People who have lost a leg above the knee need a whole everyday leg, from the limb to the floor, with a microprocessor-controlled knee. They walk at changing speeds, go down stairs step over step, kneel, and sit for hours. The knee must resist bending from heel contact until they roll onto the ball of the foot, then swing freely at their own pace. A flat battery must never let it give way. Seated, they want to turn the lower leg aside to cross their legs or change a shoe, and have it lock again in one place only.

The wearer's limb reaches us as a scan. Clinics stock standard modular parts: 34 mm shin tubes, and four-sided pyramid joints held by four M8 set screws. The leg must accept both. A fitter must be able to adjust stance and swing with hand keys, without opening the knee.

We are a small precision machining company for limb components. We have no composite lay-up, and little money for production tools.

| Target | Limit |
|---|---|
| Volume | 400 legs a year |
| Making cost | €3,000 a leg; €40,000 for all tools |
| Wearer | up to 125 kg; ISO 10328, level P6 |
| Resistance to bending | 100 N m |
| Knee bend | at least 125° |
| Mass, whole leg | at most 3.2 kg |
| Width at the knee | at most 80 mm |
| Reference wearer | knee axis 440 mm above the floor; limb ends 120 mm above the axis; 24 cm shoe |
| Life | 3 years, with 150 stair steps a day |
| Battery | at least 1 year |
| Surroundings | rain, sweat, 0 to 40 °C |

## Design

## What the wearer does to the leg

The wearer weighs 125 × 9.81 = 1,226 N. On the ball of the foot, 128 mm ahead of the shin, that is 157 N m at the ankle. Stairs ask for 100 N m of braking, 150 × 365 × 3 = 164,000 times. Against over-straightening I take 90 N m.

| Question | Chosen | Weighed against it |
|---|---|---|
| Stance brake | Rotary oil damper on the knee axis | An oil cylinder behind the knee: on a 31 mm arm its lever falls from 30 mm, straight, to 13 at 80° and nothing at 99°. At 80° it needs 7.9 kN |
| Stance switch | Linkage moved by the ground force | Load sensor and electric valve: stance would depend on the battery |
| Swing | Air cylinder with a motor-set needle | Oil: it only absorbs energy; compressed air also gives some back |
| Shin frame | Cast aluminium | Carbon: no lay-up. Milled from solid: a deep hollow, mostly chips, too dear |
| Foot springs | Bought carbon leaves | Our own: no lay-up |

## Braking 100 N m in a 50 mm drum

One vane sweeps a chamber of radius 21 round a 21 mm hub, 28 wide. It displaces (21² − 10.5²)/2 × 28 = 4,631 mm³ a radian, so 100 N m takes 21.6 MPa. At 20 wide it would take 30, and the chamber's root and the undercut of the cover's thread would last an estimated 200,000 stair steps, only 1.2 times the need: too little for the part that holds the wearer up. The extra width lowers pressure and stress by 1.4. If life goes with the fifth power of stress, a cautious figure for 7075, that gives 200,000 × 1.4⁵ = 1.1 million steps, 6.6 times the need. Two vanes would halve the pressure, but each has 180°, less about 45° for an 8 mm vane at the hub and as much for a dividing wall. The 90° left is too little.

The oil pushes the rotor sideways with up to 21.6 × 31.5 × 28 = 19 kN, or 74 MPa on each of two 16 × 8 bushes. The chamber's outer wall meets its floor in a 3 mm radius, because a sharp corner there would crack first.

A switching valve, an adjustable throttle and a check valve lie in parallel. The check valve frees straightening.

The fork is closed, so the rotor must end between its arms. A ground hexagon shaft passes through rotor and arms, and two pressed caps key it to the arms. Its 0.03 mm clearance leaves 0.6° of play. The knee is 78 mm wide over the axis screws.

A polyurethane block stops extension: 90 N m on a 22.5 mm lever is 4 kN, or 7 MPa on its 19 × 29 mm.

## Telling heel from toe without a battery

The damper stands on the shin by a front link and two rollers in sloping slots. The link's line and the slots' normal meet 92 mm ahead of the shin and 20 above the floor, 36 behind the ball of the foot. Load behind that point shuts the switching valve. Load ahead of it works against two springs to open the valve.

At toe-off the link carries 1,226 × 118.5/29.6 = 4.9 kN. Under 100 N m of braking it carries about 3.8 kN, so the rollers take 3.8 + 1.2 = 5 kN, 2.5 each. Their needle bearings are rated at 11 kN static. The rear arm sweeps through the rollers' place at about 115° of bend, so each roller has its own short pin, held in two ears.

High pressure surrounds the valve's plunger. Its seat, 5.3 to 5.7 mm, is wider than its 5 mm stem, so 21.6 MPa presses it shut with 52 to 127 N. Above about 10.7 MPa, or 50 N m, that outweighs the 26 N spring that lifts the plunger, so the valve cannot open under hard braking. A seat from 5.2 mm would be held only above 75 N m.

## A swing that follows the pace

The cylinder has a 30 mm bore and a 39 mm stroke. At 60° of bend its lever is 23 mm, so 6 bar gives 424 N × 0.023 = 9.8 N m. A spring helps the knee straight with 30 N, and a boss on the piston cushions the end.

A 20 mm stepping motor moves the air needle 1.5 mm by an M2 screw, with 9 N at its peak. Six bar over the 6 mm needle would be 17 N, so the needle must be stepped between pressure peaks. The screw holds it meanwhile.

A magnet in the piston rod and a sensor under the damper time each stride. Leads run from the board to motor, sensor and battery; none crosses the knee axis. The sensor lead is clipped to barrel and frame. The frame is open at the rear, beside the board, so the board is coated before it is fitted, and its plugs and the sensor's are sealed with neutral-cure silicone once they are in.

## From knee to shoe

The clamps take a 34 × 2 mm tube. Toe-off bends it with 157,000/1,520 = 103 MPa, against about 500 at yield and 160 in fatigue for 7075-T6. The battery hangs inside it, which costs no room.

Two M8 screws hold the tube adapter to the foot. They stand 16 apart, so that their heads fit inside the tube. At 22 kN each they press the 46 mm round joint with 26 MPa; toe-off relieves its edge by 157,000/9,556 = 16, so it stays shut unless creep in the laminate takes 38% of the preload, which has to be measured.

## From knee to limb

The knee ends in a standard pyramid. Over it sits a short turning joint, locked by a dog that a button withdraws. Its nut sinks into the socket plate to save height. The socket is printed from the wearer's scan, with a 5 mm wall and a 14 mm floor.

## Materials and processes at 400 a year

| Pieces | Material | Process, and what it asks |
|---|---|---|
| Damper body, knee plate, base bracket, front link | 7075-T6 | Milled; inside corners take cutter radii |
| Vane rotor | 42CrMo4 | Turned and milled from tempered bar, then ground: no quench to warp it |
| Valve seat, plunger, link pins, rollers, tracks | Stainless 420 | Turned or sawn, hardened, ground |
| Frame | A356 | Investment cast: a cheaper tool than a die; fits are machined |
| Tube adapter | Stainless 304 | Investment cast, bore milled |
| Cylinder barrel, base, head, piston | 6061-T6 | Turned |
| Turning joint | 42CrMo4, bronze washer | Turned, milled |
| Socket | PA12 | Sintered; no tool for each wearer |
| Front cover; extension stop | ABS; TPU | Injection moulded in small tools |
| Foot shell, arch pad | Foam | Moulded |

Bushes, needle bearings, O-rings, lip seals, motor, sensor, cell and foot leaves are bought.

## Putting it together, and keeping it going

1. Build and close the damper, then add knee plate, shaft and caps.
2. Join damper and bracket by rollers, link and pins.
3. Lower the finished cylinder, with motor and board, into the frame; fit its trunnion pins.
4. Screw the bracket in, plug in the sensor, seal its plug and pin the rod to the knee plate.
5. Add clamps, battery and cover, then foot, tube, turning joint and socket.

To change the battery, the fitter loosens the clamp, draws the tube off and unscrews a cap with a coin. Openings in the front cover admit keys for throttle and sensitivity; the cushion screw is reached from the open rear.

## Check against the brief

| Target | Verdict |
|---|---|
| 400 a year | Met: no process needs a larger run |
| Cost and tools | Not costed; served by the cast frame, bought leaves, printed socket and small moulds; every piece and tool must be priced before release |
| 125 kg, ISO 10328 P6 | To be tested; I estimate 90 MPa at the frame's window corners at toe-off, to be set first against cast A356's fatigue strength and the standard's own test forces |
| 100 N m | To be tested: it takes 21.6 MPa, at which the chamber's strength and leakage are not yet shown |
| Bend 125° | Met: 140° |
| Kneeling | The bend allows it; the 1.8 mm ABS cover and the link behind it must still be worked out under the wearer's weight |
| Mass 3.2 kg | To be weighed; estimated at about 2.81 kg |
| Width 80 mm | Met: 78 mm |
| Knee axis at 440 mm | Met, with a 119.5 mm tube |
| Limb end at 120 mm | Met: the end pad's rim reaches 108 |
| 24 cm shoe | Met: the foot is 236 mm long |
| Three years, 164,000 stair steps | To be tested; estimate 1.1 million for the damper, 6.6 times the need |
| Battery, 1 year | To be tested; 2.1 Ah allows 0.24 mA on average. The motor's 145 mA alone would use that up in 143 s a day, so motor and controller need a budget |
| Rain, sweat, 0 to 40 °C | To be tested; the frame is open at the rear, but the board beside the opening is coated and its plugs are sealed; the motor still needs a seal |
| Safe with a flat battery | Met: the stance switch is mechanical |
| Braked until the ball of the foot | Missed: under 1,226 N it can let go 25 to 35 mm short, depending on the springs' setting. Link and slots must be re-angled, unless the buyer accepts this |
| Swings freely | Missed: the plunger's seal may hold the brake shut |
| Leg turns aside, locks in one place | Met: one dog, one slot |
| 34 mm tube, pyramid, hand keys | Met |

The model still has the plunger's O-ring. The weak spots below stay open: the first and the last could make the wearer fall, so no one may walk on this leg until the seal is changed, and chamber and seal have been cycled:

- The chamber's root and the undercut of the cover's thread are the damper's most strained places, and a crack there lets the oil out. Their life is only estimated, so first samples must be cycled.
- The return spring reaches about 1,070 MPa in deep bend, because the cylinder has no room for more coils. Each stride to 60° works it between about 540 and 960, which must first be checked against the wire's fatigue chart. It is shot-peened and must be cycled too.
- The valve spring's 26 N must break loose an O-ring that may hold with an estimated 23 N. If it sticks, the knee stays braked in swing and the toe catches: a low-friction PTFE seal must take the O-ring's place. PTFE does not stretch over the stem as rubber does, so a groove that opens has to be worked out within the M10 gland. Then the seal's grip must be measured cold and after a night at rest, as must its leakage, for PTFE seals less tightly than rubber.

design.py (build123d, millimetres) builds the pieces and their assembly, and ends with product, the parts list, where each made piece names the folder of its shop programs. Its other words: bodies: what moves as one, the first standing still; joins: how the copies of a body hold; joints: a tree, each at 0 in the pose drawn; after: joints that move first; holds_by: the pair that keeps a setting, or hand, or load; stops: copies that meet at the end of a range; loops: pins that close a linkage; couples: gears, screws, belts and cables; followers: pushed along until they touch; springs: their two ends; order: each copy with the way it comes from, and how far; show: about six seconds of the product at work; stands: false if it is held, hung or bolted down; along: threaded on before the wire is fixed; carries: the load of its use; yearly: how many are made in a year; spec: the ratings, loads, sizes and flows of such a product; drives: what moves each axis; harnesses: wires and cables with their ends, holds and runs, cut to length. Part 1 of 4:

FILE: design.py
"""Above-knee prosthesis: socket, rotator, hydraulic and pneumatic microprocessor knee, tube and spring foot.

The toes point to -x. Pieces of the knee have their origin on the knee axis, turned pieces stand on their own z.
A profile lists (diameter, z), an outline (x, y); a third number rounds that corner, or chamfers it if negative.
A belt lists the circles (x, y, radius) that an outline runs round; a negative radius is a hollow.
"""
import math
from bisect import bisect
from collections import namedtuple
from functools import cache
from itertools import accumulate

from build123d import *


Thread = namedtuple("Thread", "d pitch start end")
Bore = namedtuple("Bore", "at along d depth tap ream flat sink", defaults=(None, False, False, 0))  # tap: size, pitch, depth
Hexagon = namedtuple("Hexagon", "flats start end")
UP, DOWN, REAR, FRONT, FAR, NEAR = (0, 0, 1), (0, 0, -1), (1, 0, 0), (-1, 0, 0), (0, 1, 0), (0, -1, 0)
SIDES = (-1, 1)
REAM_STOCK, REAM_RUNOUT, POINT = 0.2, 0.6, 140  # drills are 140 degree carbide
RUN, PRESS = 0.04, 0.02  # a running fit's clearance, off the shaft; a press fit's interference


def polar(radius, degrees):
    return radius * math.cos(math.radians(degrees)), radius * math.sin(math.radians(degrees))


def flare(length, degrees):
    """What a cone gains in diameter over that length."""
    return 2 * length * math.tan(math.radians(degrees))


def tapped(at, along, size, pitch, depth, drilled=None, flat=False):
    return Bore(at, along, round(size - pitch, 2), drilled or depth + 2 * pitch, (size, pitch, depth), flat=flat)


def pilot(socket):
    """The drilled hole that a hexagon socket is broached in, with room for its chips."""
    return Bore((0, 0, socket.start), DOWN, round(socket.flats) + (0.05 if socket.flats < 6 else 0.1), socket.start - socket.end + 0.3)


# ---- Axes, as (x, z) from the knee axis
KNEE_HEIGHT, FLEXION = 440, 140
UPPER_PIVOT, LOWER_PIVOT, GUIDE = (-34.5, 2), (-39.5, -35), (-9.5, -34)
CLEVIS, TRUNNION_Z = (31, 5), -159
LINK_SWING, GUIDE_SLOPE, GUIDE_TRAVEL = 3, 12, 1.75  # link and slide turn about a centre 36 behind the ball of the foot
PIN_SPACING = math.hypot(CLEVIS[0], CLEVIS[1] - TRUNNION_Z)
CYLINDER_LEAN = math.degrees(math.asin(CLEVIS[0] / PIN_SPACING))

# ---- Foot, from the floor under the shin
SHELL_ROWS = [(-172, -39, 33, 2, 37, 2.8, 18), (-140, -40, 35, 0.5, 38, 2.8, 17), (-112, -42, 40, -2, 39, (2.5, 3.6), 16),
              (-85, -40, 40, -2, 46, (2.4, 3.6), 17), (-55, -34, 37, 3, 59, (2.4, 3.4), 20), (-25, -30, 34, 4, 78, (2.7, 3.2), 24),
              (8, -30, 32, 0.5, 96, (3.4, 3.8), 26), (34, -30, 30, -2, 100, (4, 4.5), 26), (64, -30, 30, -2, 100, (4, 4.5), 26)]
SHELL_ENDS = dict(start=(28, "dome"), end=(28, "z"))
SHELL_RIM = Plane((10, 0, 65.5), z_dir=(0.1, -0.22, 1))  # lower on the inner side
TOE_CLEFT = [(-175, -13.5), (-159, -11.2, 1), (-159, -8.8, 1), (-175, -6.5)]
HEEL_POCKET_FLOOR = 8
HEEL_POCKET = [(HEEL_POCKET_FLOOR, -2.5, 54, 22, 10), (98, -34, 58, 24.5, 16)]  # z, front, rear, half width, corner radius
HEEL_LIP = [(45, 11.5), (49.2, 11.1), (49.2, 7), (57, 7), (57, 28), (45, 14.5)]  # snaps over the heel spring
KEEL_TOP, KEEL_SLOPE, KEEL_BALL = 104, 18, (-128, 8)
# The leaves are those of a bought spring foot, in laminate of 80 GPa: under 1226 N the ball gives 19, with 350 MPa of tension
KEEL_THICK, KEEL_HALF, PLATE_HALF = 9.5, 21, 23


def keel_point(run, rise=0):
    """The place that lies run along the keel's straight underside from the ball of the foot, and rise above it."""
    (ax, az), (bx, bz) = polar(run, KEEL_SLOPE), polar(rise, KEEL_SLOPE + 90)
    return KEEL_BALL[0] + ax + bx, KEEL_BALL[1] + az + bz


HEEL_SEAT, HEEL_BOLT_RUNS, MIDFOOT_THICK, HEEL_PAD, HEEL_HALF = (27, 80), (34, 48), 7, 9, 20  # the heel leaf is bolted on where the keel is least bent
KEEL_SIDE = [(-152, 8), (*KEEL_BALL, 80), (*keel_point(195), 16), (38, KEEL_TOP, 18), (-PLATE_HALF, KEEL_TOP), (-PLATE_HALF, KEEL_TOP - KEEL_THICK),
             (30.5, KEEL_TOP - KEEL_THICK - 1, 10), (*keel_point(182.5, KEEL_THICK), 8.5), (*keel_point(95, MIDFOOT_THICK), 200),
             (*keel_point(24, MIDFOOT_THICK), 30), (*keel_point(1, 4.5), 60), (-152, 11)]
KEEL_PLAN = [(-152, -KEEL_HALF, 14), (56, -KEEL_HALF), (56, KEEL_HALF), (-152, KEEL_HALF, 14)]  # forefoot
KEEL_PLATE = [(0, 0, PLATE_HALF), (22, -KEEL_HALF, 0), (22, KEEL_HALF, 0)]
KEEL_NORMAL = (-math.sin(math.radians(KEEL_SLOPE)), 0, math.cos(math.radians(KEEL_SLOPE)))
HEEL_BOLTS = [(x, 0, z) for run in HEEL_BOLT_RUNS for x, z in [keel_point(run, MIDFOOT_THICK)]]
HEEL_KNEE, HEEL_WAIST = keel_point(HEEL_SEAT[1]), (-5, 23)
HEEL_SIDE = [keel_point(HEEL_SEAT[0]), (*keel_point(HEEL_SEAT[0], -HEEL_PAD), 2), keel_point(52, -HEEL_PAD), (*keel_point(78, -7.5), 40), (HEEL_WAIST[0], 17.4, 200),
             (38, HEEL_POCKET_FLOOR, 40), (49, HEEL_POCKET_FLOOR), (49, HEEL_POCKET_FLOOR + 3), (36, HEEL_POCKET_FLOOR + 4.2, 30), (*HEEL_WAIST, 200),
             (*HEEL_KNEE, 30)]
ARCH_WINDOW = (23, 132, HEEL_HALF + 0.5, 4)  # runs, half width and corner radius: the heel leaf's room is cored through the sole
ARCH_SIDE = [(-115, -1), (20, -1), (20, HEEL_POCKET_FLOOR), (4, HEEL_POCKET_FLOOR, 20), (-50, 18, 40), (-90, HEEL_POCKET_FLOOR - 0.5, 20), (-115, HEEL_POCKET_FLOOR - 0.5)]
HEEL_PLAN = [(-110, -HEEL_HALF), (49, -HEEL_HALF, 8), (49, HEEL_HALF, 8), (-110, HEEL_HALF)]
WEDGE_SIDE = [keel_point(90), *(tuple(a + share * (b - a) for a, b in zip(HEEL_KNEE, HEEL_WAIST)) for share in (0.2, 0.8)), keel_point(118)]
WEDGE_HALF = 16
ADAPTER_BOLTS = [(s * 8, 0) for s in SIDES]  # M8 of class 10.9, tightened to 30 N m so that the joint stays shut at toe-off; under the tube
KEEL_TAPS = [tapped((x, y, KEEL_TOP), DOWN, 8, 1.25, KEEL_THICK + 2) for x, y in ADAPTER_BOLTS]  # in flanged steel inserts, like those of the heel leaf
KEEL_BORES = [Bore(at, tuple(-v for v in KEEL_NORMAL), 6.4, MIDFOOT_THICK + 1) for at in HEEL_BOLTS]
HEEL_TAPS = [tapped(tuple(Vector(at) - Vector(KEEL_NORMAL) * MIDFOOT_THICK), tuple(-v for v in KEEL_NORMAL), 6, 1, HEEL_PAD + 2) for at in HEEL_BOLTS]

# ---- Tube and its adapter: the 34 mm tube of modular prostheses
TUBE_D, TUBE_WALL, TUBE_SEAT = 34, 2, 34.05
ADAPTER_D, ADAPTER_LENGTH, ADAPTER_FLOOR, ADAPTER_FLANGE = 38, 59, 10.5, 3.5
ADAPTER_FOOT = [(0, 0, PLATE_HALF), (20, 0, 11)]
ADAPTER_EAR, ADAPTER_EAR_HALF, ADAPTER_SLIT = (22, 52), 8, (2.5, 28)
ADAPTER_EAR_SIDE = [(15, 42, 0), (*ADAPTER_EAR, 5.5), (15, 58, 0)]
ADAPTER_BORES = [Bore((x, y, 0), UP, 8.4, ADAPTER_FLOOR + 1.5) for x, y in ADAPTER_BOLTS]
ADAPTER_PINCH = [tapped((ADAPTER_EAR[0], ADAPTER_EAR_HALF, ADAPTER_EAR[1]), NEAR, 5, 0.8, 2 * ADAPTER_EAR_HALF + 2),
                 Bore((ADAPTER_EAR[0], ADAPTER_EAR_HALF, ADAPTER_EAR[1]), NEAR, 5.5, ADAPTER_EAR_HALF - 0.5)]

# ---- Shin frame
FRAME_WALL, FRAME_WAIST, FRAME_NECK, FRAME_BORE = 3.5, 51, 43, 37
FRAME_BOTTOM, FRAME_NECK_Z, FRAME_CONE_Z, FRAME_WAIST_Z = -237, -197, -183, -146
FRAME_ROWS = [(FRAME_WAIST_Z, 0, 1, FRAME_WAIST / 2), (-42, -16.5, 8, 27.5)]  # z, x of the front and rear centres, radius
RIM_Z, RIM_SLOPE = -45.5, 10
RIM = Pos(0, 0, RIM_Z) * Rot(0, -RIM_SLOPE, 0)


def on_rim(x):
    return x, RIM_Z + x * math.tan(math.radians(RIM_SLOPE))


def from_rim(place):
    """An (x, z) of the knee in the bracket's own frame, which lies on the frame's sloping rim."""
    point = (RIM.inverse() * Pos(place[0], 0, place[1])).position
    return point.X, point.Z


FRAME_TRIM = [on_rim(-60), on_rim(11), (16.5, -51, 8), (16.5, -123, 30), (40, -149), (40, -30), (-60, -30)]
FRAME_WINDOW = [(21, -145, 5.5), (21, -173, 5.5), (40, -173), (40, -145)]
WINDOW_OPENING, WINDOW_FLOOR = [(-13, -172.5, 5.2), (13, -172.5, 5.2), (13, -145.5, 5.2), (-13, -145.5, 5.2)], 17
SLIT, FRAME_SLIT_TOP = 3, -189
NECK_BORE = Bore((0, 0, FRAME_BOTTOM), UP, FRAME_BORE, 48, flat=True)
TRUNNION_RIB = (14, 18)  # width, and its face from the middle: the seat of an insert
MOTOR_ROOM = (-7.9, 28)  # x and diameter of a hollow in the front wall, where the motor swings
SEAT_X, SEAT_R, SEAT_DEPTH, SEAT_FLOOR = -15.5, 24.6, 19, 19.5
SEAT_REAR, SKIRT_CORNER = 5.5, 3  # the seat runs out in the wall, short of the rear edges, which are in tension at toe-off
FRAME_SEAT = [(SEAT_X, 0, SEAT_R + 0.05), (SEAT_REAR, 5.45 - SEAT_R, 5.5), (SEAT_REAR, SEAT_R - 5.45, 5.5)]
SIDE_SCREW_Z, SIDE_FACE, WASHER_D, WASHER_SPIGOT = -58, 26.9, 20, 10  # the spigot bears in the frame's wall
FRONT_SCREW_ANGLE, FRONT_SCREW_DROP, FRONT_FACE = 33, 12, 27
SLEEVE_D, SLEEVE_SEAT = 9, SEAT_R - 0.5  # spreads a front screw's load in the frame's wall
INSERT_FACE, INSERT_SEAT, INSERT_D, INSERT_FLANGE, TRUNNION_HALF = 25.8, 23.4, 10, 13, 16
RETAINER_Z = -201.5
FRAME_CLIP, BARREL_CLIP, CLIP_HEIGHT = (7, -82), (80, 26), 1.5  # x and z; degrees from the rear and z


def front_screw(side, radius):
    """Where the axis of a front screw lies at that radius in the bracket's frame, pointing outward."""
    x, y = polar(1, 180 - side * FRONT_SCREW_ANGLE)
    return Plane((SEAT_X + radius * x, radius * y, -FRONT_SCREW_DROP), z_dir=(x, y, 0))


FRAME_SIDE_BORES = [bore for s in SIDES for bore in (
    Bore((0, s * (SIDE_FACE + 1), SIDE_SCREW_Z), (0, -s, 0), WASHER_SPIGOT, 6, ream=True),
    Bore((0, s * (SIDE_FACE + 1), SIDE_SCREW_Z), (0, -s, 0), WASHER_D + 0.5, 1, flat=True),
    Bore((0, s * INSERT_FACE, TRUNNION_Z), (0, -s, 0), INSERT_FLANGE + 0.5, INSERT_FACE - INSERT_SEAT, flat=True))]
FRAME_SIDE_BORES += [Bore((0, INSERT_FACE, TRUNNION_Z), NEAR, INSERT_D, 2 * INSERT_FACE, ream=True)]  # the inserts' seats are reamed in line
FRAME_FRONT_BORES = [Bore(tuple(p.origin), tuple(-p.z_dir), d, depth, flat=d > SLEEVE_D) for s in SIDES for p in [Plane(RIM * front_screw(s, FRONT_FACE + 1).location)]
                   for d, depth in ((10, 1.1), (SLEEVE_D, 5))] + [Bore((-FRAME_NECK / 2, 0, RETAINER_Z), REAR, 4.1, 4)]
SLEEVE = [(5.1, SLEEVE_SEAT), (SLEEVE_D - RUN, SLEEVE_SEAT, -0.3), (SLEEVE_D - RUN, FRONT_FACE), (5.1, FRONT_FACE)]
WASHER_SEAT = 1.7
WASHER = [(6.1, -2.1), (WASHER_SPIGOT - RUN, -2.1, -0.2), (WASHER_SPIGOT - RUN, 0), (WASHER_D, 0), (WASHER_D, 1), (15, 2.8, 6), (11, 2.8), (11, WASHER_SEAT), (6.1, WASHER_SEAT)]
INSERT_END, TRUNNION_HEAD = TRUNNION_HALF + 0.2, INSERT_FACE - 1.3
INSERT = [(0, INSERT_END), (INSERT_D + PRESS, INSERT_END, -0.3), (INSERT_D + PRESS, INSERT_SEAT), (INSERT_FLANGE, INSERT_SEAT),
          (INSERT_FLANGE, INSERT_FACE, -0.4), (0, INSERT_FACE)]
INSERT_KNURL = (INSERT_D + PRESS, INSERT_END + 2, INSERT_SEAT - 1.2)  # a straight knurl takes the torque of the locked pin; the plain ends centre the insert
INSERT_BORES = [tapped((0, 0, INSERT_FACE), DOWN, 8, 0.75, 11.5), Bore((0, 0, INSERT_FACE), DOWN, 9.2, INSERT_FACE - TRUNNION_HEAD, flat=True)]


def groove(d, root, start, end):
    """The four corners of a square groove in a profile."""
    return [(d, start), (root, start), (root, end), (d, end)]


TRUNNION_BUSH = (6, 8, 5)  # 9 MPa at 6 bar
TRUNNION_D, TRUNNION_TIP, TRUNNION_SEAL = TRUNNION_BUSH[0] - 0.03, 7.5, 9.1
TRUNNION_THREAD = Thread(8, 0.75, 17, TRUNNION_HEAD - 1.5)
TRUNNION_PIN = [(0, TRUNNION_TIP), (TRUNNION_D, TRUNNION_TIP, -0.4), *groove(TRUNNION_D, 4.35, TRUNNION_SEAL - 0.7, TRUNNION_SEAL + 0.7), (TRUNNION_D, 17), (8, 17, -0.5),
                *groove(8, 6.9, TRUNNION_THREAD.end, TRUNNION_HEAD)[:3], (9, TRUNNION_HEAD), (9, INSERT_FACE, -0.3), (0, INSERT_FACE)]
TRUNNION_SOCKET = Hexagon(4, INSERT_FACE, INSERT_FACE - 3.5)

# ---- Clamps and battery
CLAMP_D, CLAMP_TOP, TUBE_STOP = 47, -197.5, -206
CLAMP_BOLT_X, CLAMP_BOLT_Z, CLAMP_EAR_HALF = 25, (-208, -226.5), 9
OUTER_CLAMP = [(FRAME_NECK + 0.1, FRAME_BOTTOM), (45, FRAME_BOTTOM), (CLAMP_D, FRAME_BOTTOM + 4), (CLAMP_D, CLAMP_TOP - 4), (45, CLAMP_TOP), (FRAME_NECK + 0.1, CLAMP_TOP)]
CLAMP_EAR = [OUTER_CLAMP[0], *OUTER_CLAMP[1:3], (59, FRAME_BOTTOM + 6.5, 3), (59, CLAMP_TOP - 6.5, 3), *OUTER_CLAMP[3:]]
CLAMP_BORES = [bore for z in CLAMP_BOLT_Z for at in [(CLAMP_BOLT_X, CLAMP_EAR_HALF + 3, z)] for bore in (
    Bore(at, NEAR, 7.5, 4, flat=True), tapped(at, NEAR, 4, 0.7, 2 * CLAMP_EAR_HALF + 4.5), Bore(at, NEAR, 4.5, CLAMP_EAR_HALF + 3))]
INNER_CLAMP = [(TUBE_SEAT, FRAME_BOTTOM - 3, -0.6), (FRAME_NECK - 0.2, FRAME_BOTTOM - 3, 1), (FRAME_NECK - 0.2, FRAME_BOTTOM), (FRAME_BORE - RUN, FRAME_BOTTOM),
               (FRAME_BORE - RUN, FRAME_NECK_Z, -0.6), (29.1, FRAME_NECK_Z), (29.1, TUBE_STOP), (TUBE_SEAT, TUBE_STOP)]
INNER_CLAMP_BORES = [tapped((-FRAME_BORE / 2, 0, RETAINER_Z), REAR, 4, 0.7, 6)]
CASE_D, CASE_BOTTOM, CASE_TOP, CASE_ROOF, UNIT_BOTTOM = 29, -245, -198, -203, -247
CELL_D, CELL_LENGTH, CELL_Z, CELL_PAD, LEAD_HOLE = 17.5, 34, -240, 4.2, 9.5  # a 2/3 A cell in its sleeve
CASE_THREAD, CAP_THREAD = Thread(24, 1, CASE_BOTTOM, -239.5), Thread(24, 1, CELL_Z, CASE_BOTTOM + 1.5)
BATTERY_CASE = [(24, CASE_BOTTOM), (CASE_D, CASE_BOTTOM), (CASE_D, CASE_TOP, -0.8), (14, CASE_TOP), (12, CASE_TOP + 2), (LEAD_HOLE, CASE_TOP + 2), (LEAD_HOLE, CASE_ROOF),
                (18.2, CASE_ROOF), (18.2, -237.5), (24.4, -237.5), (24.4, CASE_THREAD.end), (24, CASE_THREAD.end)]  # a collar keeps water from the lead's hole
CASE_BORES = [Bore((-CASE_D / 2, 0, RETAINER_Z), REAR, 4.2, 1.2, flat=True)]
BATTERY_CAP = [(0, UNIT_BOTTOM), (CASE_D, UNIT_BOTTOM, -0.5), (CASE_D, CASE_BOTTOM), *groove(24, 22.6, CASE_BOTTOM, CAP_THREAD.end)[1:], (24, CELL_Z, -0.6), (0, CELL_Z)]
CAP_DRAIN = Bore((0, 9.5, UNIT_BOTTOM), UP, 1.5, 8)
COIN_SLOT, VOLTS = (16, 2.5, 2), 3.6

# ---- Base bracket, in its own frame on the rim
BRACKET_FLANGE, BRACKET_HALF, BRACKET_NOSE = 2.5, 18.6, 8.8
ARM_WAY, INNER_EAR, OUTER_EAR, EAR_FACE = 10.5, 13, 23.2, 27.3  # faces from the middle: a pair of ears holds each guide pin in double shear
BRACKET_PLATE = [(SEAT_X, 0, EAR_FACE), (11, -EAR_FACE, 0), (11, EAR_FACE, 0)]
BRACKET_SKIRT = [(SEAT_X, 0, SEAT_R), *((SEAT_REAR, s * (SEAT_R - SKIRT_CORNER), SKIRT_CORNER) for s in SIDES)]
BRACKET_ROOM, BRACKET_ROOF = [(-33, -BRACKET_HALF, 18), (20, -BRACKET_HALF), (20, BRACKET_HALF), (-33, BRACKET_HALF, 18)], -6  # for the cylinder's head
BRACKET_WAY = [(-29, -ARM_WAY, 8), (20, -ARM_WAY), (20, ARM_WAY), (-29, ARM_WAY, 8)]  # for the rod and the rear arm
LUG_POCKET, LUG_POCKET_FLOOR = (-23, 6, 8, 2.6), -2.9  # front, rear, width and corner radius
BRACKET_EAR = [(-25, BRACKET_FLANGE, 0), (11, BRACKET_FLANGE, 0), (*from_rim(GUIDE), 8.5)]
EAR_FACET = [(-15, EAR_FACE), (-27, EAR_FACE), (-27, EAR_FACE - 3.2)]
HORN_R = 7.7
BRACKET_HORN = [(-43, BRACKET_FLANGE, 0), (from_rim(LOWER_PIVOT)[0] + HORN_R, BRACKET_FLANGE, 0), (*from_rim(LOWER_PIVOT), HORN_R)]
SENSOR_BOX, SENSOR_SCREW = ((6.5, OUTER_EAR - 12.1, BRACKET_FLANGE), (11.5, OUTER_EAR - 0.1, BRACKET_FLANGE + 3.5)), (9, 15)  # its sensing corner points at the rod; the ear keeps it from turning
PIN_D, PIN_BUSH = 8, (8, 10, 8)
GUIDE_HEAD, GUIDE_RIM, GUIDE_SCALLOPS, SCALLOP_R, SCALLOP_OUT = 14, 1.1, 18, 1.1, 0.4  # a screw in one scallop of its rim keeps each guide pin in
NEEDLE_BEARING_BORE = 10  # shaft diameter, inside the needles
BRACKET_BORES = [Bore((from_rim(LOWER_PIVOT)[0], -BRACKET_NOSE, from_rim(LOWER_PIVOT)[1]), FAR, PIN_BUSH[1], 2 * BRACKET_NOSE + 1, ream=True, sink=10.6),
                 Bore((from_rim(GUIDE)[0], EAR_FACE, from_rim(GUIDE)[1]), NEAR, NEEDLE_BEARING_BORE - PRESS, 2 * EAR_FACE + 1, ream=True),  # all four ears in line; the needles fix the pins' size
                 *(tapped((from_rim(GUIDE)[0], s * EAR_FACE, from_rim(GUIDE)[1] - GUIDE_HEAD / 2 - SCALLOP_OUT), (0, -s, 0), 2, 0.4, 5, 7.5) for s in SIDES),
                 *(tapped((from_rim((0, SIDE_SCREW_Z))[0], s * SEAT_R, from_rim((0, SIDE_SCREW_Z))[1]), (0, -s, 0), 6, 1, 8) for s in SIDES),
                 Bore((*SENSOR_SCREW, 0), UP, 2.2, 3.5)]
SENSOR_SCREW_ROOM = 4.2
SENSOR_TAP = tapped((*SENSOR_SCREW, BRACKET_FLANGE), UP, 2, 0.4, 3)
BRACKET_FRONT_BORES = [bore for s in SIDES for p in [front_screw(s, SEAT_R)] for bore in (
    Bore(tuple(p.origin), tuple(-p.z_dir), SLEEVE_D + 0.5, SEAT_R - SLEEVE_SEAT, flat=True), tapped(tuple(p.origin), tuple(-p.z_dir), 5, 0.8, 9.5))]
NEEDLE_BEARING_OD = 14  # outside diameter, once pressed in
NEEDLE_BEARING_L = 10  # width
NEEDLE_BEARING_NEEDLE = 1.5  # needle diameter
NEEDLE_BEARING_N = 24  # needles, with no cage
NEEDLE_BEARING_WALL = 0.5  # cup wall
ROLLER_D, LUG_INSIDE, LUG_HALF = 18, INNER_EAR + 0.4, 20.4  # a roller's HN1010 bears 11 kN at rest, and takes 2.55 at 100 N m under 1226 N
GUIDE_D, GUIDE_RELIEF = NEEDLE_BEARING_BORE, EAR_FACE - 0.8
GUIDE_PIN = [(0, ARM_WAY), (GUIDE_D, ARM_WAY, -0.3), *groove(GUIDE_D, GUIDE_D - 0.4, GUIDE_RELIEF, EAR_FACE)[:3], (GUIDE_HEAD, EAR_FACE), (GUIDE_HEAD, EAR_FACE + GUIDE_RIM),
             (10.8, EAR_FACE + GUIDE_RIM), (10.8, EAR_FACE + 1.8, -0.3), (0, EAR_FACE + 1.8)]


def spanner_holes(top, depth):
    return [Bore((s * 4, 0, top), DOWN, 1.6, depth, flat=True) for s in SIDES]


GUIDE_PIN_BORES = spanner_holes(GUIDE_PIN[-1][1], 1.2)
ROLLER_ENDS = (INNER_EAR + 0.1, OUTER_EAR - 0.1)
ROLLER = [(d, ROLLER_ENDS[end], -0.3) for d, end in ((NEEDLE_BEARING_OD, 0), (ROLLER_D - RUN, 0), (ROLLER_D - RUN, 1), (NEEDLE_BEARING_OD, 1))]
SLOT_WIDTH, SLOT_SPARE = ROLLER_D + 0.05, 0.4  # the slots are free at the front, so that the valve seats
TRACK = (6, 1.5)  # a hard track lies over and under each roller: heel load presses on the one, toe load on the other
SLOT = Pos(*GUIDE) * Rot(0, 0, -GUIDE_SLOPE) * Pos((GUIDE_TRAVEL - SLOT_SPARE) / 2, 0)

# ---- Rotary damper: 4.6 cm3 a radian, so 40 to 100 N m at 9 to 22 MPa
# It is filled under vacuum with oil of 100 cSt, which is not drawn
DRUM_R, DRUM_HALF, DRUM_EDGE, BLOCK_HALF, NOSE_HALF = 25, 26.5, 1.7, 15, 10.8
CAVITY_R, CAVITY_HALF, HUB_R, VANE_THICK, VANE_GAP = 21, 14, 10.5, 8, 0.12  # the gap is twice the play of the bearings; seals bridge it
CAVITY_FROM, CAVITY_TO, VANE_AT = 80, -148, 30  # degrees up from the rear
CAVITY_CORNER, CAVITY_ROOT = 3.2, 3  # the outer wall runs into the floor with a round root, which the vane and its seal follow
JOURNAL_BUSH, JOURNAL_ROOT = (16, 18, 8), 1.5  # 19 kN across the vane bend a journal with 240 MPa, 400 in its ground root
BLOCK_FRONT, STOP_SEAT, LUG_FRONT = -33, 24.8, -26.5
VALVE_BLOCK = [(BLOCK_FRONT, 6), (0, 6), (0, STOP_SEAT), (BLOCK_FRONT, STOP_SEAT, -1)]
DAMPER_LUG = [(LUG_FRONT, 8, 8), (LUG_FRONT, -30, 8), (-20.5, -47, 10), (5.2, -52.6, 14), (5.2, -24.5, 2.6), (12, -21.5), (-14, 18)]
DAMPER_NOSE = [(*UPPER_PIVOT, 7.7), (-43.5, -7.3, 0), (-40.2, -15.5, 0), (-24, -15.5, 0), (-24, 9.7, 0)]
ARM_WAY_FACETS = ((180, 24.5, 40, LUG_INSIDE), (215, 24.2, 16.5, ARM_WAY))  # where the rear arm and the inner ears pass: degrees from the top, distance from the axis, reach, half width
# Braking pressure stands round the plunger, whose seat is a little wider than its stem: it holds the valve shut, with 50 to 130 N at 22 MPa
VALVE_Z, SEAT_FACE, VALVE_SPRING_SEAT, STEM_D, SEAT_D, SEAT_LAND = 16, -10.5, -17, 5, 5.3, 5.7
SEAT_RING = (7, 3)
HIGH_X, LOW_Y, OUTLET_X, CHECK_X, CHECK_Z, DRAIN_X, DRAIN_SLOPE = -14, 8.3, -4.5, -16, 5, -22.5, 20
DRAIN_MOUTH, DRAIN_WAY = (DRAIN_X, LOW_Y + (STOP_SEAT - VALVE_Z) * math.tan(math.radians(DRAIN_SLOPE)), STOP_SEAT), (0, *polar(1, -90 - DRAIN_SLOPE))
THROTTLE_MOUTH, THROTTLE_SLOPE, THROTTLE_SEAT = (-42, 0, -11), 22, 24
THROTTLE_WAY = (math.cos(math.radians(THROTTLE_SLOPE)), 0, math.sin(math.radians(THROTTLE_SLOPE)))
THROTTLE_NECK, THROTTLE_OUT, THROTTLE_PIN = 11.2, 1.5, (2, 16)  # a pin lies across the needle's neck, and stops it two turns out with its O-ring still sealing
THROTTLE_PIN_AT = (Pos(THROTTLE_MOUTH) * Rot(0, -THROTTLE_SLOPE, 0) * Pos(THROTTLE_SEAT - THROTTLE_NECK - THROTTLE_OUT - THROTTLE_PIN[0] / 2, NOSE_HALF, -2.5)).position
THROTTLE_STOP = Bore(tuple(THROTTLE_PIN_AT), NEAR, THROTTLE_PIN[0], THROTTLE_PIN[1] + 0.2, ream=True)
SPRING_Y, SPRING_Z, SPRING_FLOOR = 14.5, -21, -23.5
CHECK_SEAT, CHECK_PORT, CHECK_BALL, CHECK_LIFT, PORT_PLUG = 4.5, 2.4, 3, 1.2, 4
HUB_CORD, HUB_CORD_AT = 3, 135  # seals the hub between the chambers
HUB_GROOVE = Bore((polar(HUB_R + 0.6, HUB_CORD_AT)[0], -DRUM_HALF, polar(HUB_R + 0.6, HUB_CORD_AT)[1]), FAR, 4, DRUM_HALF + CAVITY_HALF, flat=True)
COMPENSATOR = (6, 6, 20)  # closed-cell foam on the low-pressure side; it gives as the oil warms and as the plunger comes in
COVER_PILOT, COVER_THREAD, COVER_SEAL = 43.2, Thread(45, 1, DRUM_HALF, 20.2), 16.6  # the cover's rim bears on a ledge all round the chamber
SEAL_D, SEAL_FLOOR, BUSH_SEAT = 2 * (HUB_R + VANE_GAP), CAVITY_HALF + 2.7, DRUM_HALF - 8.2
THRUST_WASHER, THRUST_SEAT = (18, 32, 1.5), DRUM_HALF - 1 - RUN  # side loads pass from fork to drum, and the rotor floats between its seals
JOURNAL_BORE = [(THRUST_WASHER[1] + 0.1, DRUM_HALF), (THRUST_WASHER[1] + 0.1, THRUST_SEAT), (JOURNAL_BUSH[1], THRUST_SEAT, -0.3), (JOURNAL_BUSH[1], BUSH_SEAT),
                (JOURNAL_BUSH[0] + 0.2, BUSH_SEAT), (JOURNAL_BUSH[0] + 0.2, SEAL_FLOOR), (SEAL_D, SEAL_FLOOR), (SEAL_D, CAVITY_HALF)]
COVER_BORE = [(45, DRUM_HALF), (45, COVER_THREAD.end), (45.4, COVER_THREAD.end), (45.4, 18.7), (COVER_PILOT + 0.7, 18.7), (COVER_PILOT, 17.8), (COVER_PILOT, CAVITY_HALF)]
STOP_PEGS, PEG_D, PEG_LENGTH = [(-28.5, s * 10) for s in SIDES], 3, 3
OIL_PORTS = [tapped((BLOCK_FRONT, LOW_Y, VALVE_Z), REAR, 4, 0.7, 5.4, 38),  # low-pressure gallery
             tapped((CHECK_X, LOW_Y, STOP_SEAT), DOWN, 4, 0.7, 5.4, STOP_SEAT - CHECK_Z + 1),  # from it to the check valve
             tapped(tuple(Vector(DRAIN_MOUTH) + Vector(DRAIN_WAY)), DRAIN_WAY, 4, 0.7, 5.4, 28.5)]  # from the throttle to it
DRAIN_SPOT = Bore(tuple(Vector(DRAIN_MOUTH) - Vector(DRAIN_WAY)), DRAIN_WAY, 4.2, 2, flat=True)
HIGH_PORT = Bore((HIGH_X, 0, STOP_SEAT), DOWN, PORT_PLUG, PORT_PLUG + 0.1, flat=True)
DAMPER_BORES = [
    Bore((UPPER_PIVOT[0], NOSE_HALF, UPPER_PIVOT[1]), NEAR, PIN_BUSH[1], 2 * NOSE_HALF + 1, ream=True, sink=10.6),
    tapped((BLOCK_FRONT, 0, VALVE_Z), REAR, 10, 1, 8.2, VALVE_SPRING_SEAT - BLOCK_FRONT, flat=True),  # switching valve
    Bore((BLOCK_FRONT, 0, VALVE_Z), REAR, 10.2, 1.5, flat=True, sink=10.7),
    Bore((BLOCK_FRONT, 0, VALVE_Z), REAR, SEAT_RING[0] + 0.2, SEAT_FACE - BLOCK_FRONT, flat=True),
    Bore((BLOCK_FRONT, 0, VALVE_Z), REAR, SEAT_RING[0], SEAT_FACE + SEAT_RING[1] - BLOCK_FRONT - REAM_RUNOUT, ream=True, flat=True),
    Bore((BLOCK_FRONT, 0, VALVE_Z), REAR, 4, OUTLET_X + 1 - BLOCK_FRONT),
    Bore((OUTLET_X, -CAVITY_HALF, VALVE_Z), FAR, 3, CAVITY_HALF + LOW_Y),  # its outlet; the cover closes the hole's mouth
    HIGH_PORT, Bore((HIGH_X, 0, STOP_SEAT), DOWN, 3.3, 37),  # high-pressure gallery
    tapped((CHECK_X, -CAVITY_HALF, CHECK_Z), FAR, 5, 0.8, CAVITY_HALF - 3.4, CAVITY_HALF + CHECK_SEAT, flat=True),  # check valve
    Bore((CHECK_X, -CAVITY_HALF, CHECK_Z), FAR, CHECK_PORT, CAVITY_HALF + LOW_Y),
    *OIL_PORTS, DRAIN_SPOT,
    *(Bore((x, y, STOP_SEAT), DOWN, PEG_D, PEG_LENGTH + 0.2) for x, y in STOP_PEGS),
    *(Bore((LUG_FRONT, s * SPRING_Y, SPRING_Z), REAR, 5.3, SPRING_FLOOR - LUG_FRONT, flat=True) for s in SIDES)]
THROTTLE_BORES = [tapped(THROTTLE_MOUTH, THROTTLE_WAY, 7, 0.75, 10), Bore(THROTTLE_MOUTH, THROTTLE_WAY, 5.25, THROTTLE_SEAT, flat=True),
                  Bore(tuple(Vector(THROTTLE_MOUTH) + Vector(THROTTLE_WAY) * THROTTLE_SEAT), THROTTLE_WAY, 1.5, 5.6)]
COVER_SPIGOT = COVER_PILOT - RUN / 2
DAMPER_COVER = [(COVER_SPIGOT, CAVITY_HALF, -0.15), *groove(COVER_SPIGOT, 40.8, COVER_SEAL - 1, COVER_SEAL + 1), (COVER_SPIGOT, COVER_THREAD.end),
                (45, COVER_THREAD.end, -0.6), (45, DRUM_HALF, -0.6), *JOURNAL_BORE]
COVER_BORES = [Bore((*polar(19, a), DRUM_HALF), DOWN, 3.5, 5, flat=True) for a in range(25, 360, 60)]  # a six-pin spanner seats it with 180 N m: 22 kN, against 13 of the oil
FORK_HALF, ROTOR_HALF, JOURNAL_D, ROTOR_FLATS = 27, CAVITY_HALF - 0.05, JOURNAL_BUSH[0] - 0.03, 10
ROTOR = [(0, -DRUM_HALF), (JOURNAL_D, -DRUM_HALF, -0.6), (JOURNAL_D, -ROTOR_HALF, JOURNAL_ROOT), (2 * (CAVITY_R - VANE_GAP), -ROTOR_HALF, CAVITY_ROOT),
         (2 * (CAVITY_R - VANE_GAP), ROTOR_HALF), (JOURNAL_D, ROTOR_HALF, JOURNAL_ROOT), (JOURNAL_D, DRUM_HALF, -0.6), (0, DRUM_HALF)]
ROTOR_HEXAGON = Hexagon(ROTOR_FLATS, DRUM_HALF, -DRUM_HALF)
# One seal runs round the vane's tip and down both its sides to the shaft seals, which bear on the hub's faces: rubber behind them follows the 0.05 that the walls part
VANE_SLOT, VANE_SLOT_DEPTH, VANE_SLOT_END = 3, 3.6, 11.3  # the slot's floor from the chamber's walls, and the centre of its round ends
VANE_SEAL, VANE_CORD, CORD_SPARE = (VANE_SLOT - 0.06, 2), 2, 0.4  # the hub's cord is cut long, so that its ends seal too
TIP_CORD, SIDE_CORD, CORD_DEPTH = 20.5, 8, (VANE_SEAL[1] + VANE_SLOT_DEPTH) / 2
SEAL_GLAND = (17.2, 1.2)
SHAFT_SEAL = [(JOURNAL_D, ROTOR_HALF, JOURNAL_ROOT), (SEAL_D, ROTOR_HALF), (SEAL_D, SEAL_FLOOR - SEAL_GLAND[1]), (SEAL_GLAND[0], SEAL_FLOOR - SEAL_GLAND[1]),
              (SEAL_GLAND[0], SEAL_FLOOR - RUN), (JOURNAL_D, SEAL_FLOOR - RUN)]
GLAND_THREAD = Thread(10, 1, -6.5, -1.5)
VALVE_GLAND = [(0, -6.5), (10, -6.5, -0.6), *groove(10, 8.55, GLAND_THREAD.end, 0)[:3], (12.5, 0), (12.5, 1.8, -0.3), (0, 1.8)]
GLAND_BORES, GLAND_FLATS = [Bore((0, 0, GLAND_THREAD.start), UP, STEM_D, 9.4, ream=True, sink=5.8)], 11
VALVE_SEAT = [(SEAT_D, -SEAT_RING[1]), (SEAT_RING[0] - 0.3, -SEAT_RING[1]), (SEAT_RING[0] - 0.3, REAM_RUNOUT - SEAT_RING[1]),
              (SEAT_RING[0] + PRESS, REAM_RUNOUT + 0.2 - SEAT_RING[1]), (SEAT_RING[0] + PRESS, 0), (SEAT_LAND, 0), (SEAT_D, (SEAT_D - SEAT_LAND) / 2)]
PLUNGER_LENGTH, PLUNGER_COLLAR, PLUNGER_SEAL, PLUNGER_STEM = 24.5, 13.5, 19.5, STEM_D - 0.03  # from the seat; its O-ring is of 90 Shore A
PLUNGER = [(0, -0.6), (SEAT_LAND - 1.2, -0.6), (SEAT_LAND + 0.4, 0.2), *groove(SEAT_LAND + 0.4, 4, 1.6, 5.6), (SEAT_LAND + 0.4, PLUNGER_COLLAR), (8.6, PLUNGER_COLLAR),
           (8.6, PLUNGER_COLLAR + 1.3), (PLUNGER_STEM, PLUNGER_COLLAR + 1.3, 0.6), *groove(PLUNGER_STEM, 3.35, PLUNGER_SEAL - 0.7, PLUNGER_SEAL + 0.7),
           (PLUNGER_STEM, PLUNGER_LENGTH, -0.5), (0, PLUNGER_LENGTH)]
THROTTLE_THREAD = Thread(7, 0.75, 16, 23.5)
THROTTLE = [(0, -2.4), (1.2, -2.4), (1.6, 1.6), (3, 3), (3, 6.5), (5.2, 6.5, -0.3), *groove(5.2, 3.55, 8.3, 9.7), *groove(5.2, 2.8, THROTTLE_NECK, 16)[:3], (7, 16, -0.5),
            (7, 23.5, -0.4), (0, 23.5)]
THROTTLE_SOCKET = Hexagon(3, 23.5, 20.5)
STOP_TOP = STOP_SEAT + 3
STOP_PLAN = [(-32, -14.5, 2), (-13, -14.5, 2), (-13, 14.5, 2), (-32, 14.5, 2)]  # polyurethane of 95 Shore A: 7 MPa and under 1 degree at 90 N m

# ---- Knee plate, shaft and pyramid
PLATE_TOP, PLATE_UNDER, ARM_FACE, BOSS_FACE, ARM_R, REAR_ARM_HALF, CLEVIS_HALF = 33, 25.8, 32.5, 34, 19, 10, 4.8
PLATE_REAR, SHOULDER_R, FORK_BLEND = 14, 10, 4
PLATE_SIDE = [(0, 0, ARM_R), (PLATE_REAR, PLATE_TOP, 0), (-22, PLATE_TOP, 0)]
PLATE_FRONT = [(-ARM_FACE, -20), (ARM_FACE, -20), (ARM_FACE, PLATE_TOP, SHOULDER_R), (-ARM_FACE, PLATE_TOP, SHOULDER_R)]
NOSE_TIP, NOSE_TOP, SHOULDER = -34, 36.5, 18.5  # 90 N m on the extension stop leave under 200 MPa in the nose and its cheeks
PLATE_NOSE = [(NOSE_TIP, STOP_TOP), (-25, STOP_TOP, 11), (-19, 8), (-15, 8), (-15, PLATE_TOP), (-25.5, PLATE_TOP, 3.2), (-29, NOSE_TOP, 2.5), (NOSE_TIP, NOSE_TOP, 3.5)]
NOSE_FRONT = [(-SHOULDER, PLATE_TOP), (SHOULDER, PLATE_TOP), (10, NOSE_TOP, 20), (-10, NOSE_TOP, 20)]
PLATE_FACET = ((-31, 13, 33), (-0.66, 0.69, 0.3))  # a point of the bevel on a front corner, and its normal
REAR_ARM = [(*CLEVIS, 6.5), (8, 5, 28), (16, PLATE_TOP, 0), (0, PLATE_TOP, 0), (0, 0, 0)]
FORK_ROOM = [(0, -FORK_HALF), (PLATE_UNDER, -FORK_HALF, FORK_BLEND), (PLATE_UNDER, FORK_HALF, FORK_BLEND), (0, FORK_HALF)]  # distance from the knee axis, y; it hugs the drum's front
STOP_CHANNEL = (17.5, 3, 5.1)  # half width, and the radii along its roof and at its end; metal would meet only 5 degrees past straight
REAR_ARM_BLEND, CLEVIS_FLOOR, CLEVIS_TOP = 4.2, 24, 22
PYRAMID_X, CAP_FLATS = -4, 19
PYRAMID_SHANK, PYRAMID_FLANGE, PYRAMID_SEAT = (18, 3.2), 25, 30.5  # a square with round corners clocks the pyramid; its flange lies under the dome
PLATE_HEXAGON = Hexagon(CAP_FLATS, BOSS_FACE, -BOSS_FACE)
CLEVIS_D, CLEVIS_HEAD, EYE_BUSH = 6, 8, (6, 8, 8)
PLATE_BORES = [Bore((PYRAMID_X, 0, PYRAMID_SEAT - 6.5), UP, PYRAMID_FLANGE, 6.5, flat=True),
               tapped((CLEVIS[0], -CLEVIS_HALF, CLEVIS[1]), NEAR, 4, 0.7, 7), Bore((CLEVIS[0], REAR_ARM_HALF, CLEVIS[1]), NEAR, CLEVIS_D, 8, ream=True),
               Bore((CLEVIS[0], REAR_ARM_HALF, CLEVIS[1]), NEAR, 8.2, REAR_ARM_HALF - CLEVIS_HEAD + 0.2, flat=True),
               Bore((0, BOSS_FACE, 0), NEAR, CAP_FLATS + 0.1, 2 * BOSS_FACE + 1)]
CLEVIS_THREAD = Thread(4, 0.7, -REAR_ARM_HALF, -CLEVIS_HALF - 1.1)
CLEVIS_BOLT = [(0, -REAR_ARM_HALF), (4, -REAR_ARM_HALF, -0.5), *groove(4, 3, CLEVIS_THREAD.end, -CLEVIS_HALF)[:3], (CLEVIS_D - RUN, -CLEVIS_HALF, -0.2),
               (CLEVIS_D - RUN, CLEVIS_HEAD), (8, CLEVIS_HEAD), (8, REAR_ARM_HALF, -0.3), (0, REAR_ARM_HALF)]
CLEVIS_SOCKET = Hexagon(3, REAR_ARM_HALF, REAR_ARM_HALF - 3)
SHAFT_HALF, SHAFT_FLATS = 34, ROTOR_FLATS - 0.03  # the shaft is ground to slide in the rotor: 0.6 degrees of play
KNEE_SHAFT = [(0, -SHAFT_HALF), (11.6, -SHAFT_HALF, -1.2), (11.6, SHAFT_HALF, -1.2), (0, SHAFT_HALF)]
SHAFT_BORES = [tapped((0, 0, s * SHAFT_HALF), (0, 0, -s), 6, 1, 11) for s in SIDES]
CAP_FACE, CAP_D, CAP_SCALLOPS = 36.5, 28, 32
AXIS_CAP = [(0, FORK_HALF), (21.5, FORK_HALF, -0.5), (21.5, BOSS_FACE), (CAP_D, BOSS_FACE), (CAP_D, CAP_FACE, -0.4), (0, CAP_FACE)]
CAP_HEXAGON = Hexagon(SHAFT_FLATS - PRESS, CAP_FACE, FORK_HALF)  # the caps are tight on the shaft and in the fork
AXIS_THREAD = Thread(6, 1, 25, SHAFT_HALF - 1.5)
AXIS_SCREW = [(0, 25), (6, 25, -0.6), *groove(6, 4.7, AXIS_THREAD.end, SHAFT_HALF)[:3], (9.8, SHAFT_HALF, -0.3), (9.8, CAP_FACE), (19, CAP_FACE), (19, CAP_FACE + 0.8),
              (11, 39, 12), (0, 39)]
AXIS_SOCKET = Hexagon(4, 39, 36.3)
DOME_R, DOME_CENTRE, DOME_D, PYRAMID_FOOT, UNIT_TOP = 28, 12, 35, 38, 49  # the male pyramid of modular prostheses
PYRAMID_NECK, PYRAMID_FLANK, PYRAMID_ROOT = 11.4, 14, 2.6  # the flanks run out in a round root, which leaves a waist of 12.8
PYRAMID_SIDE = [(PYRAMID_FLANGE / 2, PYRAMID_FOOT), (PYRAMID_NECK / 2, PYRAMID_FOOT, PYRAMID_ROOT),
                (PYRAMID_NECK / 2 + (UNIT_TOP - PYRAMID_FOOT) * math.tan(math.radians(PYRAMID_FLANK)), UNIT_TOP), (PYRAMID_FLANGE / 2, UNIT_TOP)]
PYRAMID = [(0, STOP_TOP + 0.2), (PYRAMID_FLANGE - 0.2, STOP_TOP + 0.2, -0.3), (PYRAMID_FLANGE - 0.2, PYRAMID_SEAT), (23, PYRAMID_SEAT), (23, PYRAMID_FOOT - 1.5),
           (20.8, PYRAMID_FOOT - 0.4), (20.8, UNIT_TOP, -0.6), (0, UNIT_TOP)]
DOME = [(0, PLATE_TOP), (DOME_D, PLATE_TOP), (DOME_D, DOME_CENTRE + math.sqrt(DOME_R ** 2 - DOME_D ** 2 / 4)),
        (2 * math.sqrt(DOME_R ** 2 - (PYRAMID_FOOT - DOME_CENTRE) ** 2), PYRAMID_FOOT, 0, DOME_R), (0, PYRAMID_FOOT)]

# ---- Front link and its cover
LINK_HALF, LINK_FOOT_HALF, LINK_FRONT, LINK_BRIDGE = 18.5, 14.5, -44.5, (-26.5, -16.3)
LINK_BROW, LINK_BACK, LINK_ROOT = -43, -35.2, 3  # the head bears on the plunger with 1.3 kN at each heel strike
LINK_SIDE = [(*LOWER_PIVOT, 7), (*UPPER_PIVOT, 7), (LINK_BROW, 2, 0), (LINK_FRONT, -14, 0), (LINK_FRONT - 6, -25, -6)]
LINK_HEAD = [(LINK_BROW, 2), (LINK_BACK, 2), (LINK_BACK, 22), (LINK_BROW, 22, -2)]
LINK_FACE = [(-LINK_FOOT_HALF, -43), (LINK_FOOT_HALF, -43), (LINK_FOOT_HALF, -26.8, 2.6), (LINK_HALF, -24.8), (LINK_HALF, 11.2, 6), (8, 22, 6),
             (-8, 22, 6), (-LINK_HALF, 11.2, 6), (-LINK_HALF, -24.8), (-LINK_FOOT_HALF, -26.8, 2.6)]
LINK_LINTEL, LINK_TAB = 12, 11  # the window's top, and the tab that hangs from it under the tappet screw
LINK_JAMB = [(NOSE_HALF + 0.2, LINK_BRIDGE[1] - 1.5, 3), (NOSE_HALF + 0.2, LINK_LINTEL, 3), (6.5, LINK_LINTEL, 3), (5, LINK_TAB)]
LINK_WINDOW = [*LINK_JAMB, *((-y, *rest) for y, *rest in LINK_JAMB[::-1])]
LINK_FORK = [(-BRACKET_NOSE - 0.2, -50), (BRACKET_NOSE + 0.2, -50), (BRACKET_NOSE + 0.2, LINK_BRIDGE[0] + 1.5, 3), (-BRACKET_NOSE - 0.2, LINK_BRIDGE[0] + 1.5, 3)]
COVER_SCREW, COVER_SCREW_FACE, PLUG_END = (-35, -9), 22.4, -39

LINK_BORES = [Bore((UPPER_PIVOT[0], LINK_HALF, UPPER_PIVOT[1]), NEAR, PIN_D, 2 * LINK_HALF + 1, ream=True, sink=8.6),
              Bore((LOWER_PIVOT[0], LINK_FOOT_HALF, LOWER_PIVOT[1]), NEAR, PIN_D, 2 * LINK_FOOT_HALF + 1, ream=True, sink=8.6),
              tapped((LINK_BROW, 0, VALVE_Z), REAR, 5, 0.8, 9.5),
              *(tapped((LINK_FRONT, s * SPRING_Y, SPRING_Z), REAR, 6, 0.75, 10, 15) for s in SIDES),
              *(tapped((COVER_SCREW[0], s * LINK_HALF, COVER_SCREW[1]), (0, -s, 0), 2.5, 0.45, 5.5, 8.5) for s in SIDES),
              Bore((LINK_BROW, 0, VALVE_Z), REAR, 7, 1, flat=True)]


def link_pin(half):
    """A pin that stands just proud of a link of that half width, and its two tapped ends."""
    d, end = PIN_D - 0.03, half + PIN_PROUD
    return [(0, -end), (d, -end, -0.3), (d, end, -0.3), (0, end)], [tapped((0, 0, s * end), (0, 0, -s), LINK_CAP_THREAD.d, LINK_CAP_THREAD.pitch, 7.5) for s in SIDES]


PIN_PROUD, LINK_CAP_D, LINK_CAP_TOP, LINK_CAP_THREAD = 0.05, 13, 1.5, Thread(4, 0.7, -6, -1.1)
LINK_CAP = [(0, -6), (4, -6, -0.5), *groove(4, 3, LINK_CAP_THREAD.end, 0)[:3], (LINK_CAP_D, 0), (LINK_CAP_D, 1), (10.8, 1), (10.8, LINK_CAP_TOP, -0.3), (0, LINK_CAP_TOP)]
LINK_CAP_BORES = spanner_holes(LINK_CAP_TOP, 2)
CAP_LOCKS = [tapped((x, s * (half + 1), z + way * (LINK_CAP_D / 2 + SCALLOP_OUT)), (0, -s, 0), 2, 0.4, 4.8)  # a set screw in one scallop of each cap keeps its pin from turning
             for (x, z), half, way in ((UPPER_PIVOT, LINK_HALF, -1), (LOWER_PIVOT, LINK_FOOT_HALF, 1)) for s in SIDES]
PLUG_THREAD, PLUG_SOCKET = Thread(6, 0.75, 0, 6), Hexagon(3, 6, 3)
SENSITIVITY_PLUG = [(0, -3), (3.2, -3, -0.3), (3.2, 0), (6, 0, -0.4), (6, 6, -0.4), (0, 6)]
COVER_PLANE, COVER_WALL = Plane((0, 0, 0), x_dir=UP, z_dir=FRONT), 1.8
COVER_ROWS = [(-46, -17, 17, 0, 49, 3, 35), (-42, -20, 20, 0, 52, 3.2, 30), (-35, -23, 23, 0, 54, 3.5, 26), (-21, -24, 24, 0, 55, 3.2, 24),
              (-8, -24, 24, 0, 55, 3, 26), (3, -24, 24, 0, 54, 3, 27), (11, -23, 23, 0, 52, 3, 31), (17, -19, 19, 0, 49, 3, 35), (22, -14, 14, 0, 45, 2.8, 38)]
COVER_PAD = 6
COVER_KEY_HOLES = [Bore((-56, s * SPRING_Y, SPRING_Z), REAR, 4.5, 11) for s in SIDES]
COVER_KEY_SLOT = (-15, 12, 5)  # z, length and width of the slot over the throttle
COVER_SCREW_BORES = [Bore((COVER_SCREW[0], s * (COVER_SCREW_FACE + 2), COVER_SCREW[1]), (0, -s, 0), d, depth, flat=d > 3) for s in SIDES for d, depth in ((5.2, 2), (2.7, 7))]

# ---- Air cylinder, along its own z from the trunnion, x to the rear
BARREL_D, BORE_D, BARREL_FOOT, BARREL_TOP, ROD_D = 35, 30, 17, 87, 8
SEAL_LAND, HEAD_SEAL, BASE_SEAL = 3, BARREL_TOP - 2, 26.2
BARREL_THREADS = [Thread(32, 1, BARREL_TOP - SEAL_LAND, 78.5), Thread(32, 1, BARREL_FOOT, 22)]


def run_out(thread, way):
    """From the end of a thread of the barrel into its bore: an undercut, and a lead-in for the seals."""
    return [(d, thread.end + way * run) for d, run in ((thread.d, 0), (32.4, 0), (32.4, 1.5), (BORE_D + 0.8, 1.5), (BORE_D, 2.5))]


BARREL = [(BARREL_D, BARREL_FOOT), (BARREL_D, BARREL_TOP), (33.1, BARREL_TOP), (32.4, BARREL_TOP - 0.9), (32.4, BARREL_TOP - SEAL_LAND), (32, BARREL_TOP - SEAL_LAND),
          *run_out(BARREL_THREADS[0], -1), *run_out(BARREL_THREADS[1], 1)[::-1], (32, BARREL_FOOT)]
# The head is tight on the barrel. The barrel turns on the base, half a turn either way, until the head's needle is at the rear, and a ring locks it there
LOCK_RING_D, LOCK_RING_NOTCHES, LOCK_RING_THREAD = 36, 6, Thread(32, 1, BARREL_FOOT, BARREL_FOOT - 3.5)
LOCK_RING = [(32, LOCK_RING_THREAD.end), (LOCK_RING_D, LOCK_RING_THREAD.end, -0.3), (LOCK_RING_D, BARREL_FOOT, -0.3), (32, BARREL_FOOT)]
MOTOR_FACE, SPRING_SEAT, NEEDLE_X, NEEDLE_SEAT, NEEDLE_TRAVEL, AIR_GALLERY = -6, 16, -7, 12.75, 0.75, 10.5
SPRING_ROOM, LIP_SECTION = 24, 1.5
BOARD_X, BOARD_THICK, BASE_FLANGE, BASE_FLATS, BASE_TOP = 6.5, 1.2, 13, 7, 28
BASE_THREAD, BASE_NECK = Thread(32, 1, BARREL_THREADS[1].end, BASE_FLANGE + 1.5), 30.5
CYLINDER_BASE = [(0, MOTOR_FACE), (BARREL_D, MOTOR_FACE, -0.5), (BARREL_D, BASE_FLANGE), *groove(32, BASE_NECK, BASE_FLANGE, BASE_THREAD.end)[1:], (32, BASE_THREAD.start, -0.6),
                 (BORE_D - 0.1, BASE_THREAD.start), *groove(BORE_D - 0.1, 27.6, BASE_SEAL - 1, BASE_SEAL + 1), (BORE_D - 0.1, BASE_TOP, -0.3),
                 (SPRING_ROOM, BASE_TOP, -0.4), (SPRING_ROOM, SPRING_SEAT), (0, SPRING_SEAT)]
RELIEF_X, BOARD_RELIEF = 4, [(-9, -10), (9, -10), (9, BASE_FLANGE - 0.5, 5.2), (-9, BASE_FLANGE - 0.5, 5.2)]  # room for the leads under the board
BOARD_SCREWS = [(s * 11.8, 8) for s in SIDES]
BOARD_OUTLINE = [(-12, -31, 2), (12, -31, 2), (12, 0), (15, 3), (15, 12.5, 2), (-15, 12.5, 2), (-15, 3), (-12, 0)]
MOTOR_D, MOTOR_LENGTH, MOTOR_EARS, MOTOR_FLANGE, MOTOR_SCREW, COIL_OHMS = 20, 15, 12.5, 0.8, 5.4, 50
PIPE_D, PIPE_BORE, PIPE_FOOT, PIPE_TOP = 3, 2, 12.2, 77
PIPE_LEAD, TRUNNION_LEAD, LEAD_ROUND = (1.1, 15), (0.7, 20), 1  # length and degrees of the O-rings' lead-ins to ISO 3601-2, and the radius that ends them
STANDPIPE = [(PIPE_BORE, PIPE_FOOT), (PIPE_D, PIPE_FOOT), (PIPE_D, PIPE_TOP - PIPE_LEAD[0], LEAD_ROUND), (PIPE_D - flare(*PIPE_LEAD), PIPE_TOP), (PIPE_BORE, PIPE_TOP)]
TRUNNION_BORE, TRUNNION_MOUTH = TRUNNION_BUSH[0] + 0.05, TRUNNION_HALF - TRUNNION_BUSH[2] - REAM_RUNOUT
TRUNNION_LEAD_IN = [(0, TRUNNION_SEAL), (TRUNNION_BORE, TRUNNION_SEAL), (TRUNNION_BORE, TRUNNION_MOUTH - TRUNNION_LEAD[0], LEAD_ROUND),
                    (TRUNNION_BORE + flare(*TRUNNION_LEAD), TRUNNION_MOUTH), (0, TRUNNION_MOUTH)]
NEEDLE_PIN, LEAD_SCREW = (3.2, -1), Thread(2, 0.4, 0, MOTOR_SCREW)
BASE_BORES = [Bore((0, 0, SPRING_SEAT), DOWN, PIPE_D + 0.05, SPRING_SEAT - PIPE_FOOT, flat=True), Bore((0, 0, SPRING_SEAT), DOWN, 2, SPRING_SEAT - AIR_GALLERY),
              Bore((NEEDLE_X, 0, MOTOR_FACE), UP, 6, NEEDLE_SEAT - MOTOR_FACE - REAM_RUNOUT, ream=True, flat=True),
              Bore((NEEDLE_X, 0, SPRING_SEAT), DOWN, 1.6, 4),
              tapped((-BARREL_D / 2, 0, AIR_GALLERY), REAR, 3, 0.5, 5.2, 18),
              Bore((RELIEF_X, *NEEDLE_PIN), FRONT, 2, 14.2, ream=True),
              *(tapped((NEEDLE_X, s * MOTOR_EARS, MOTOR_FACE), UP, 2, 0.4, 5) for s in SIDES),
              *(tapped((BOARD_X, y, z), FRONT, 2, 0.4, 4.6) for y, z in BOARD_SCREWS),
              *(Bore((0, s * TRUNNION_HALF, 0), (0, -s, 0), TRUNNION_BUSH[1], TRUNNION_BUSH[2], ream=True, flat=True, sink=8.6) for s in SIDES),
              *(Bore((0, s * TRUNNION_HALF, 0), (0, -s, 0), TRUNNION_BORE, TRUNNION_HALF - TRUNNION_TIP + 0.6) for s in SIDES),
              Bore((NEEDLE_X, 0, MOTOR_FACE), UP, 6.5, 6.6)]  # lets the needle's O-ring past the pin's hole
AIR_NEEDLE = [(0, -4.2), (6 - RUN, -4.2, -0.3), *groove(6 - RUN, 4.2, 4.6, 6), (6 - RUN, 7.9, -0.4), (2.4, 7.9), (2.4, 10.5), (0.8, 13.5), (0, 13.5)]
AIR_NEEDLE_BORES = [tapped((0, 0, -4.2), UP, LEAD_SCREW.d, LEAD_SCREW.pitch, 5.4)]
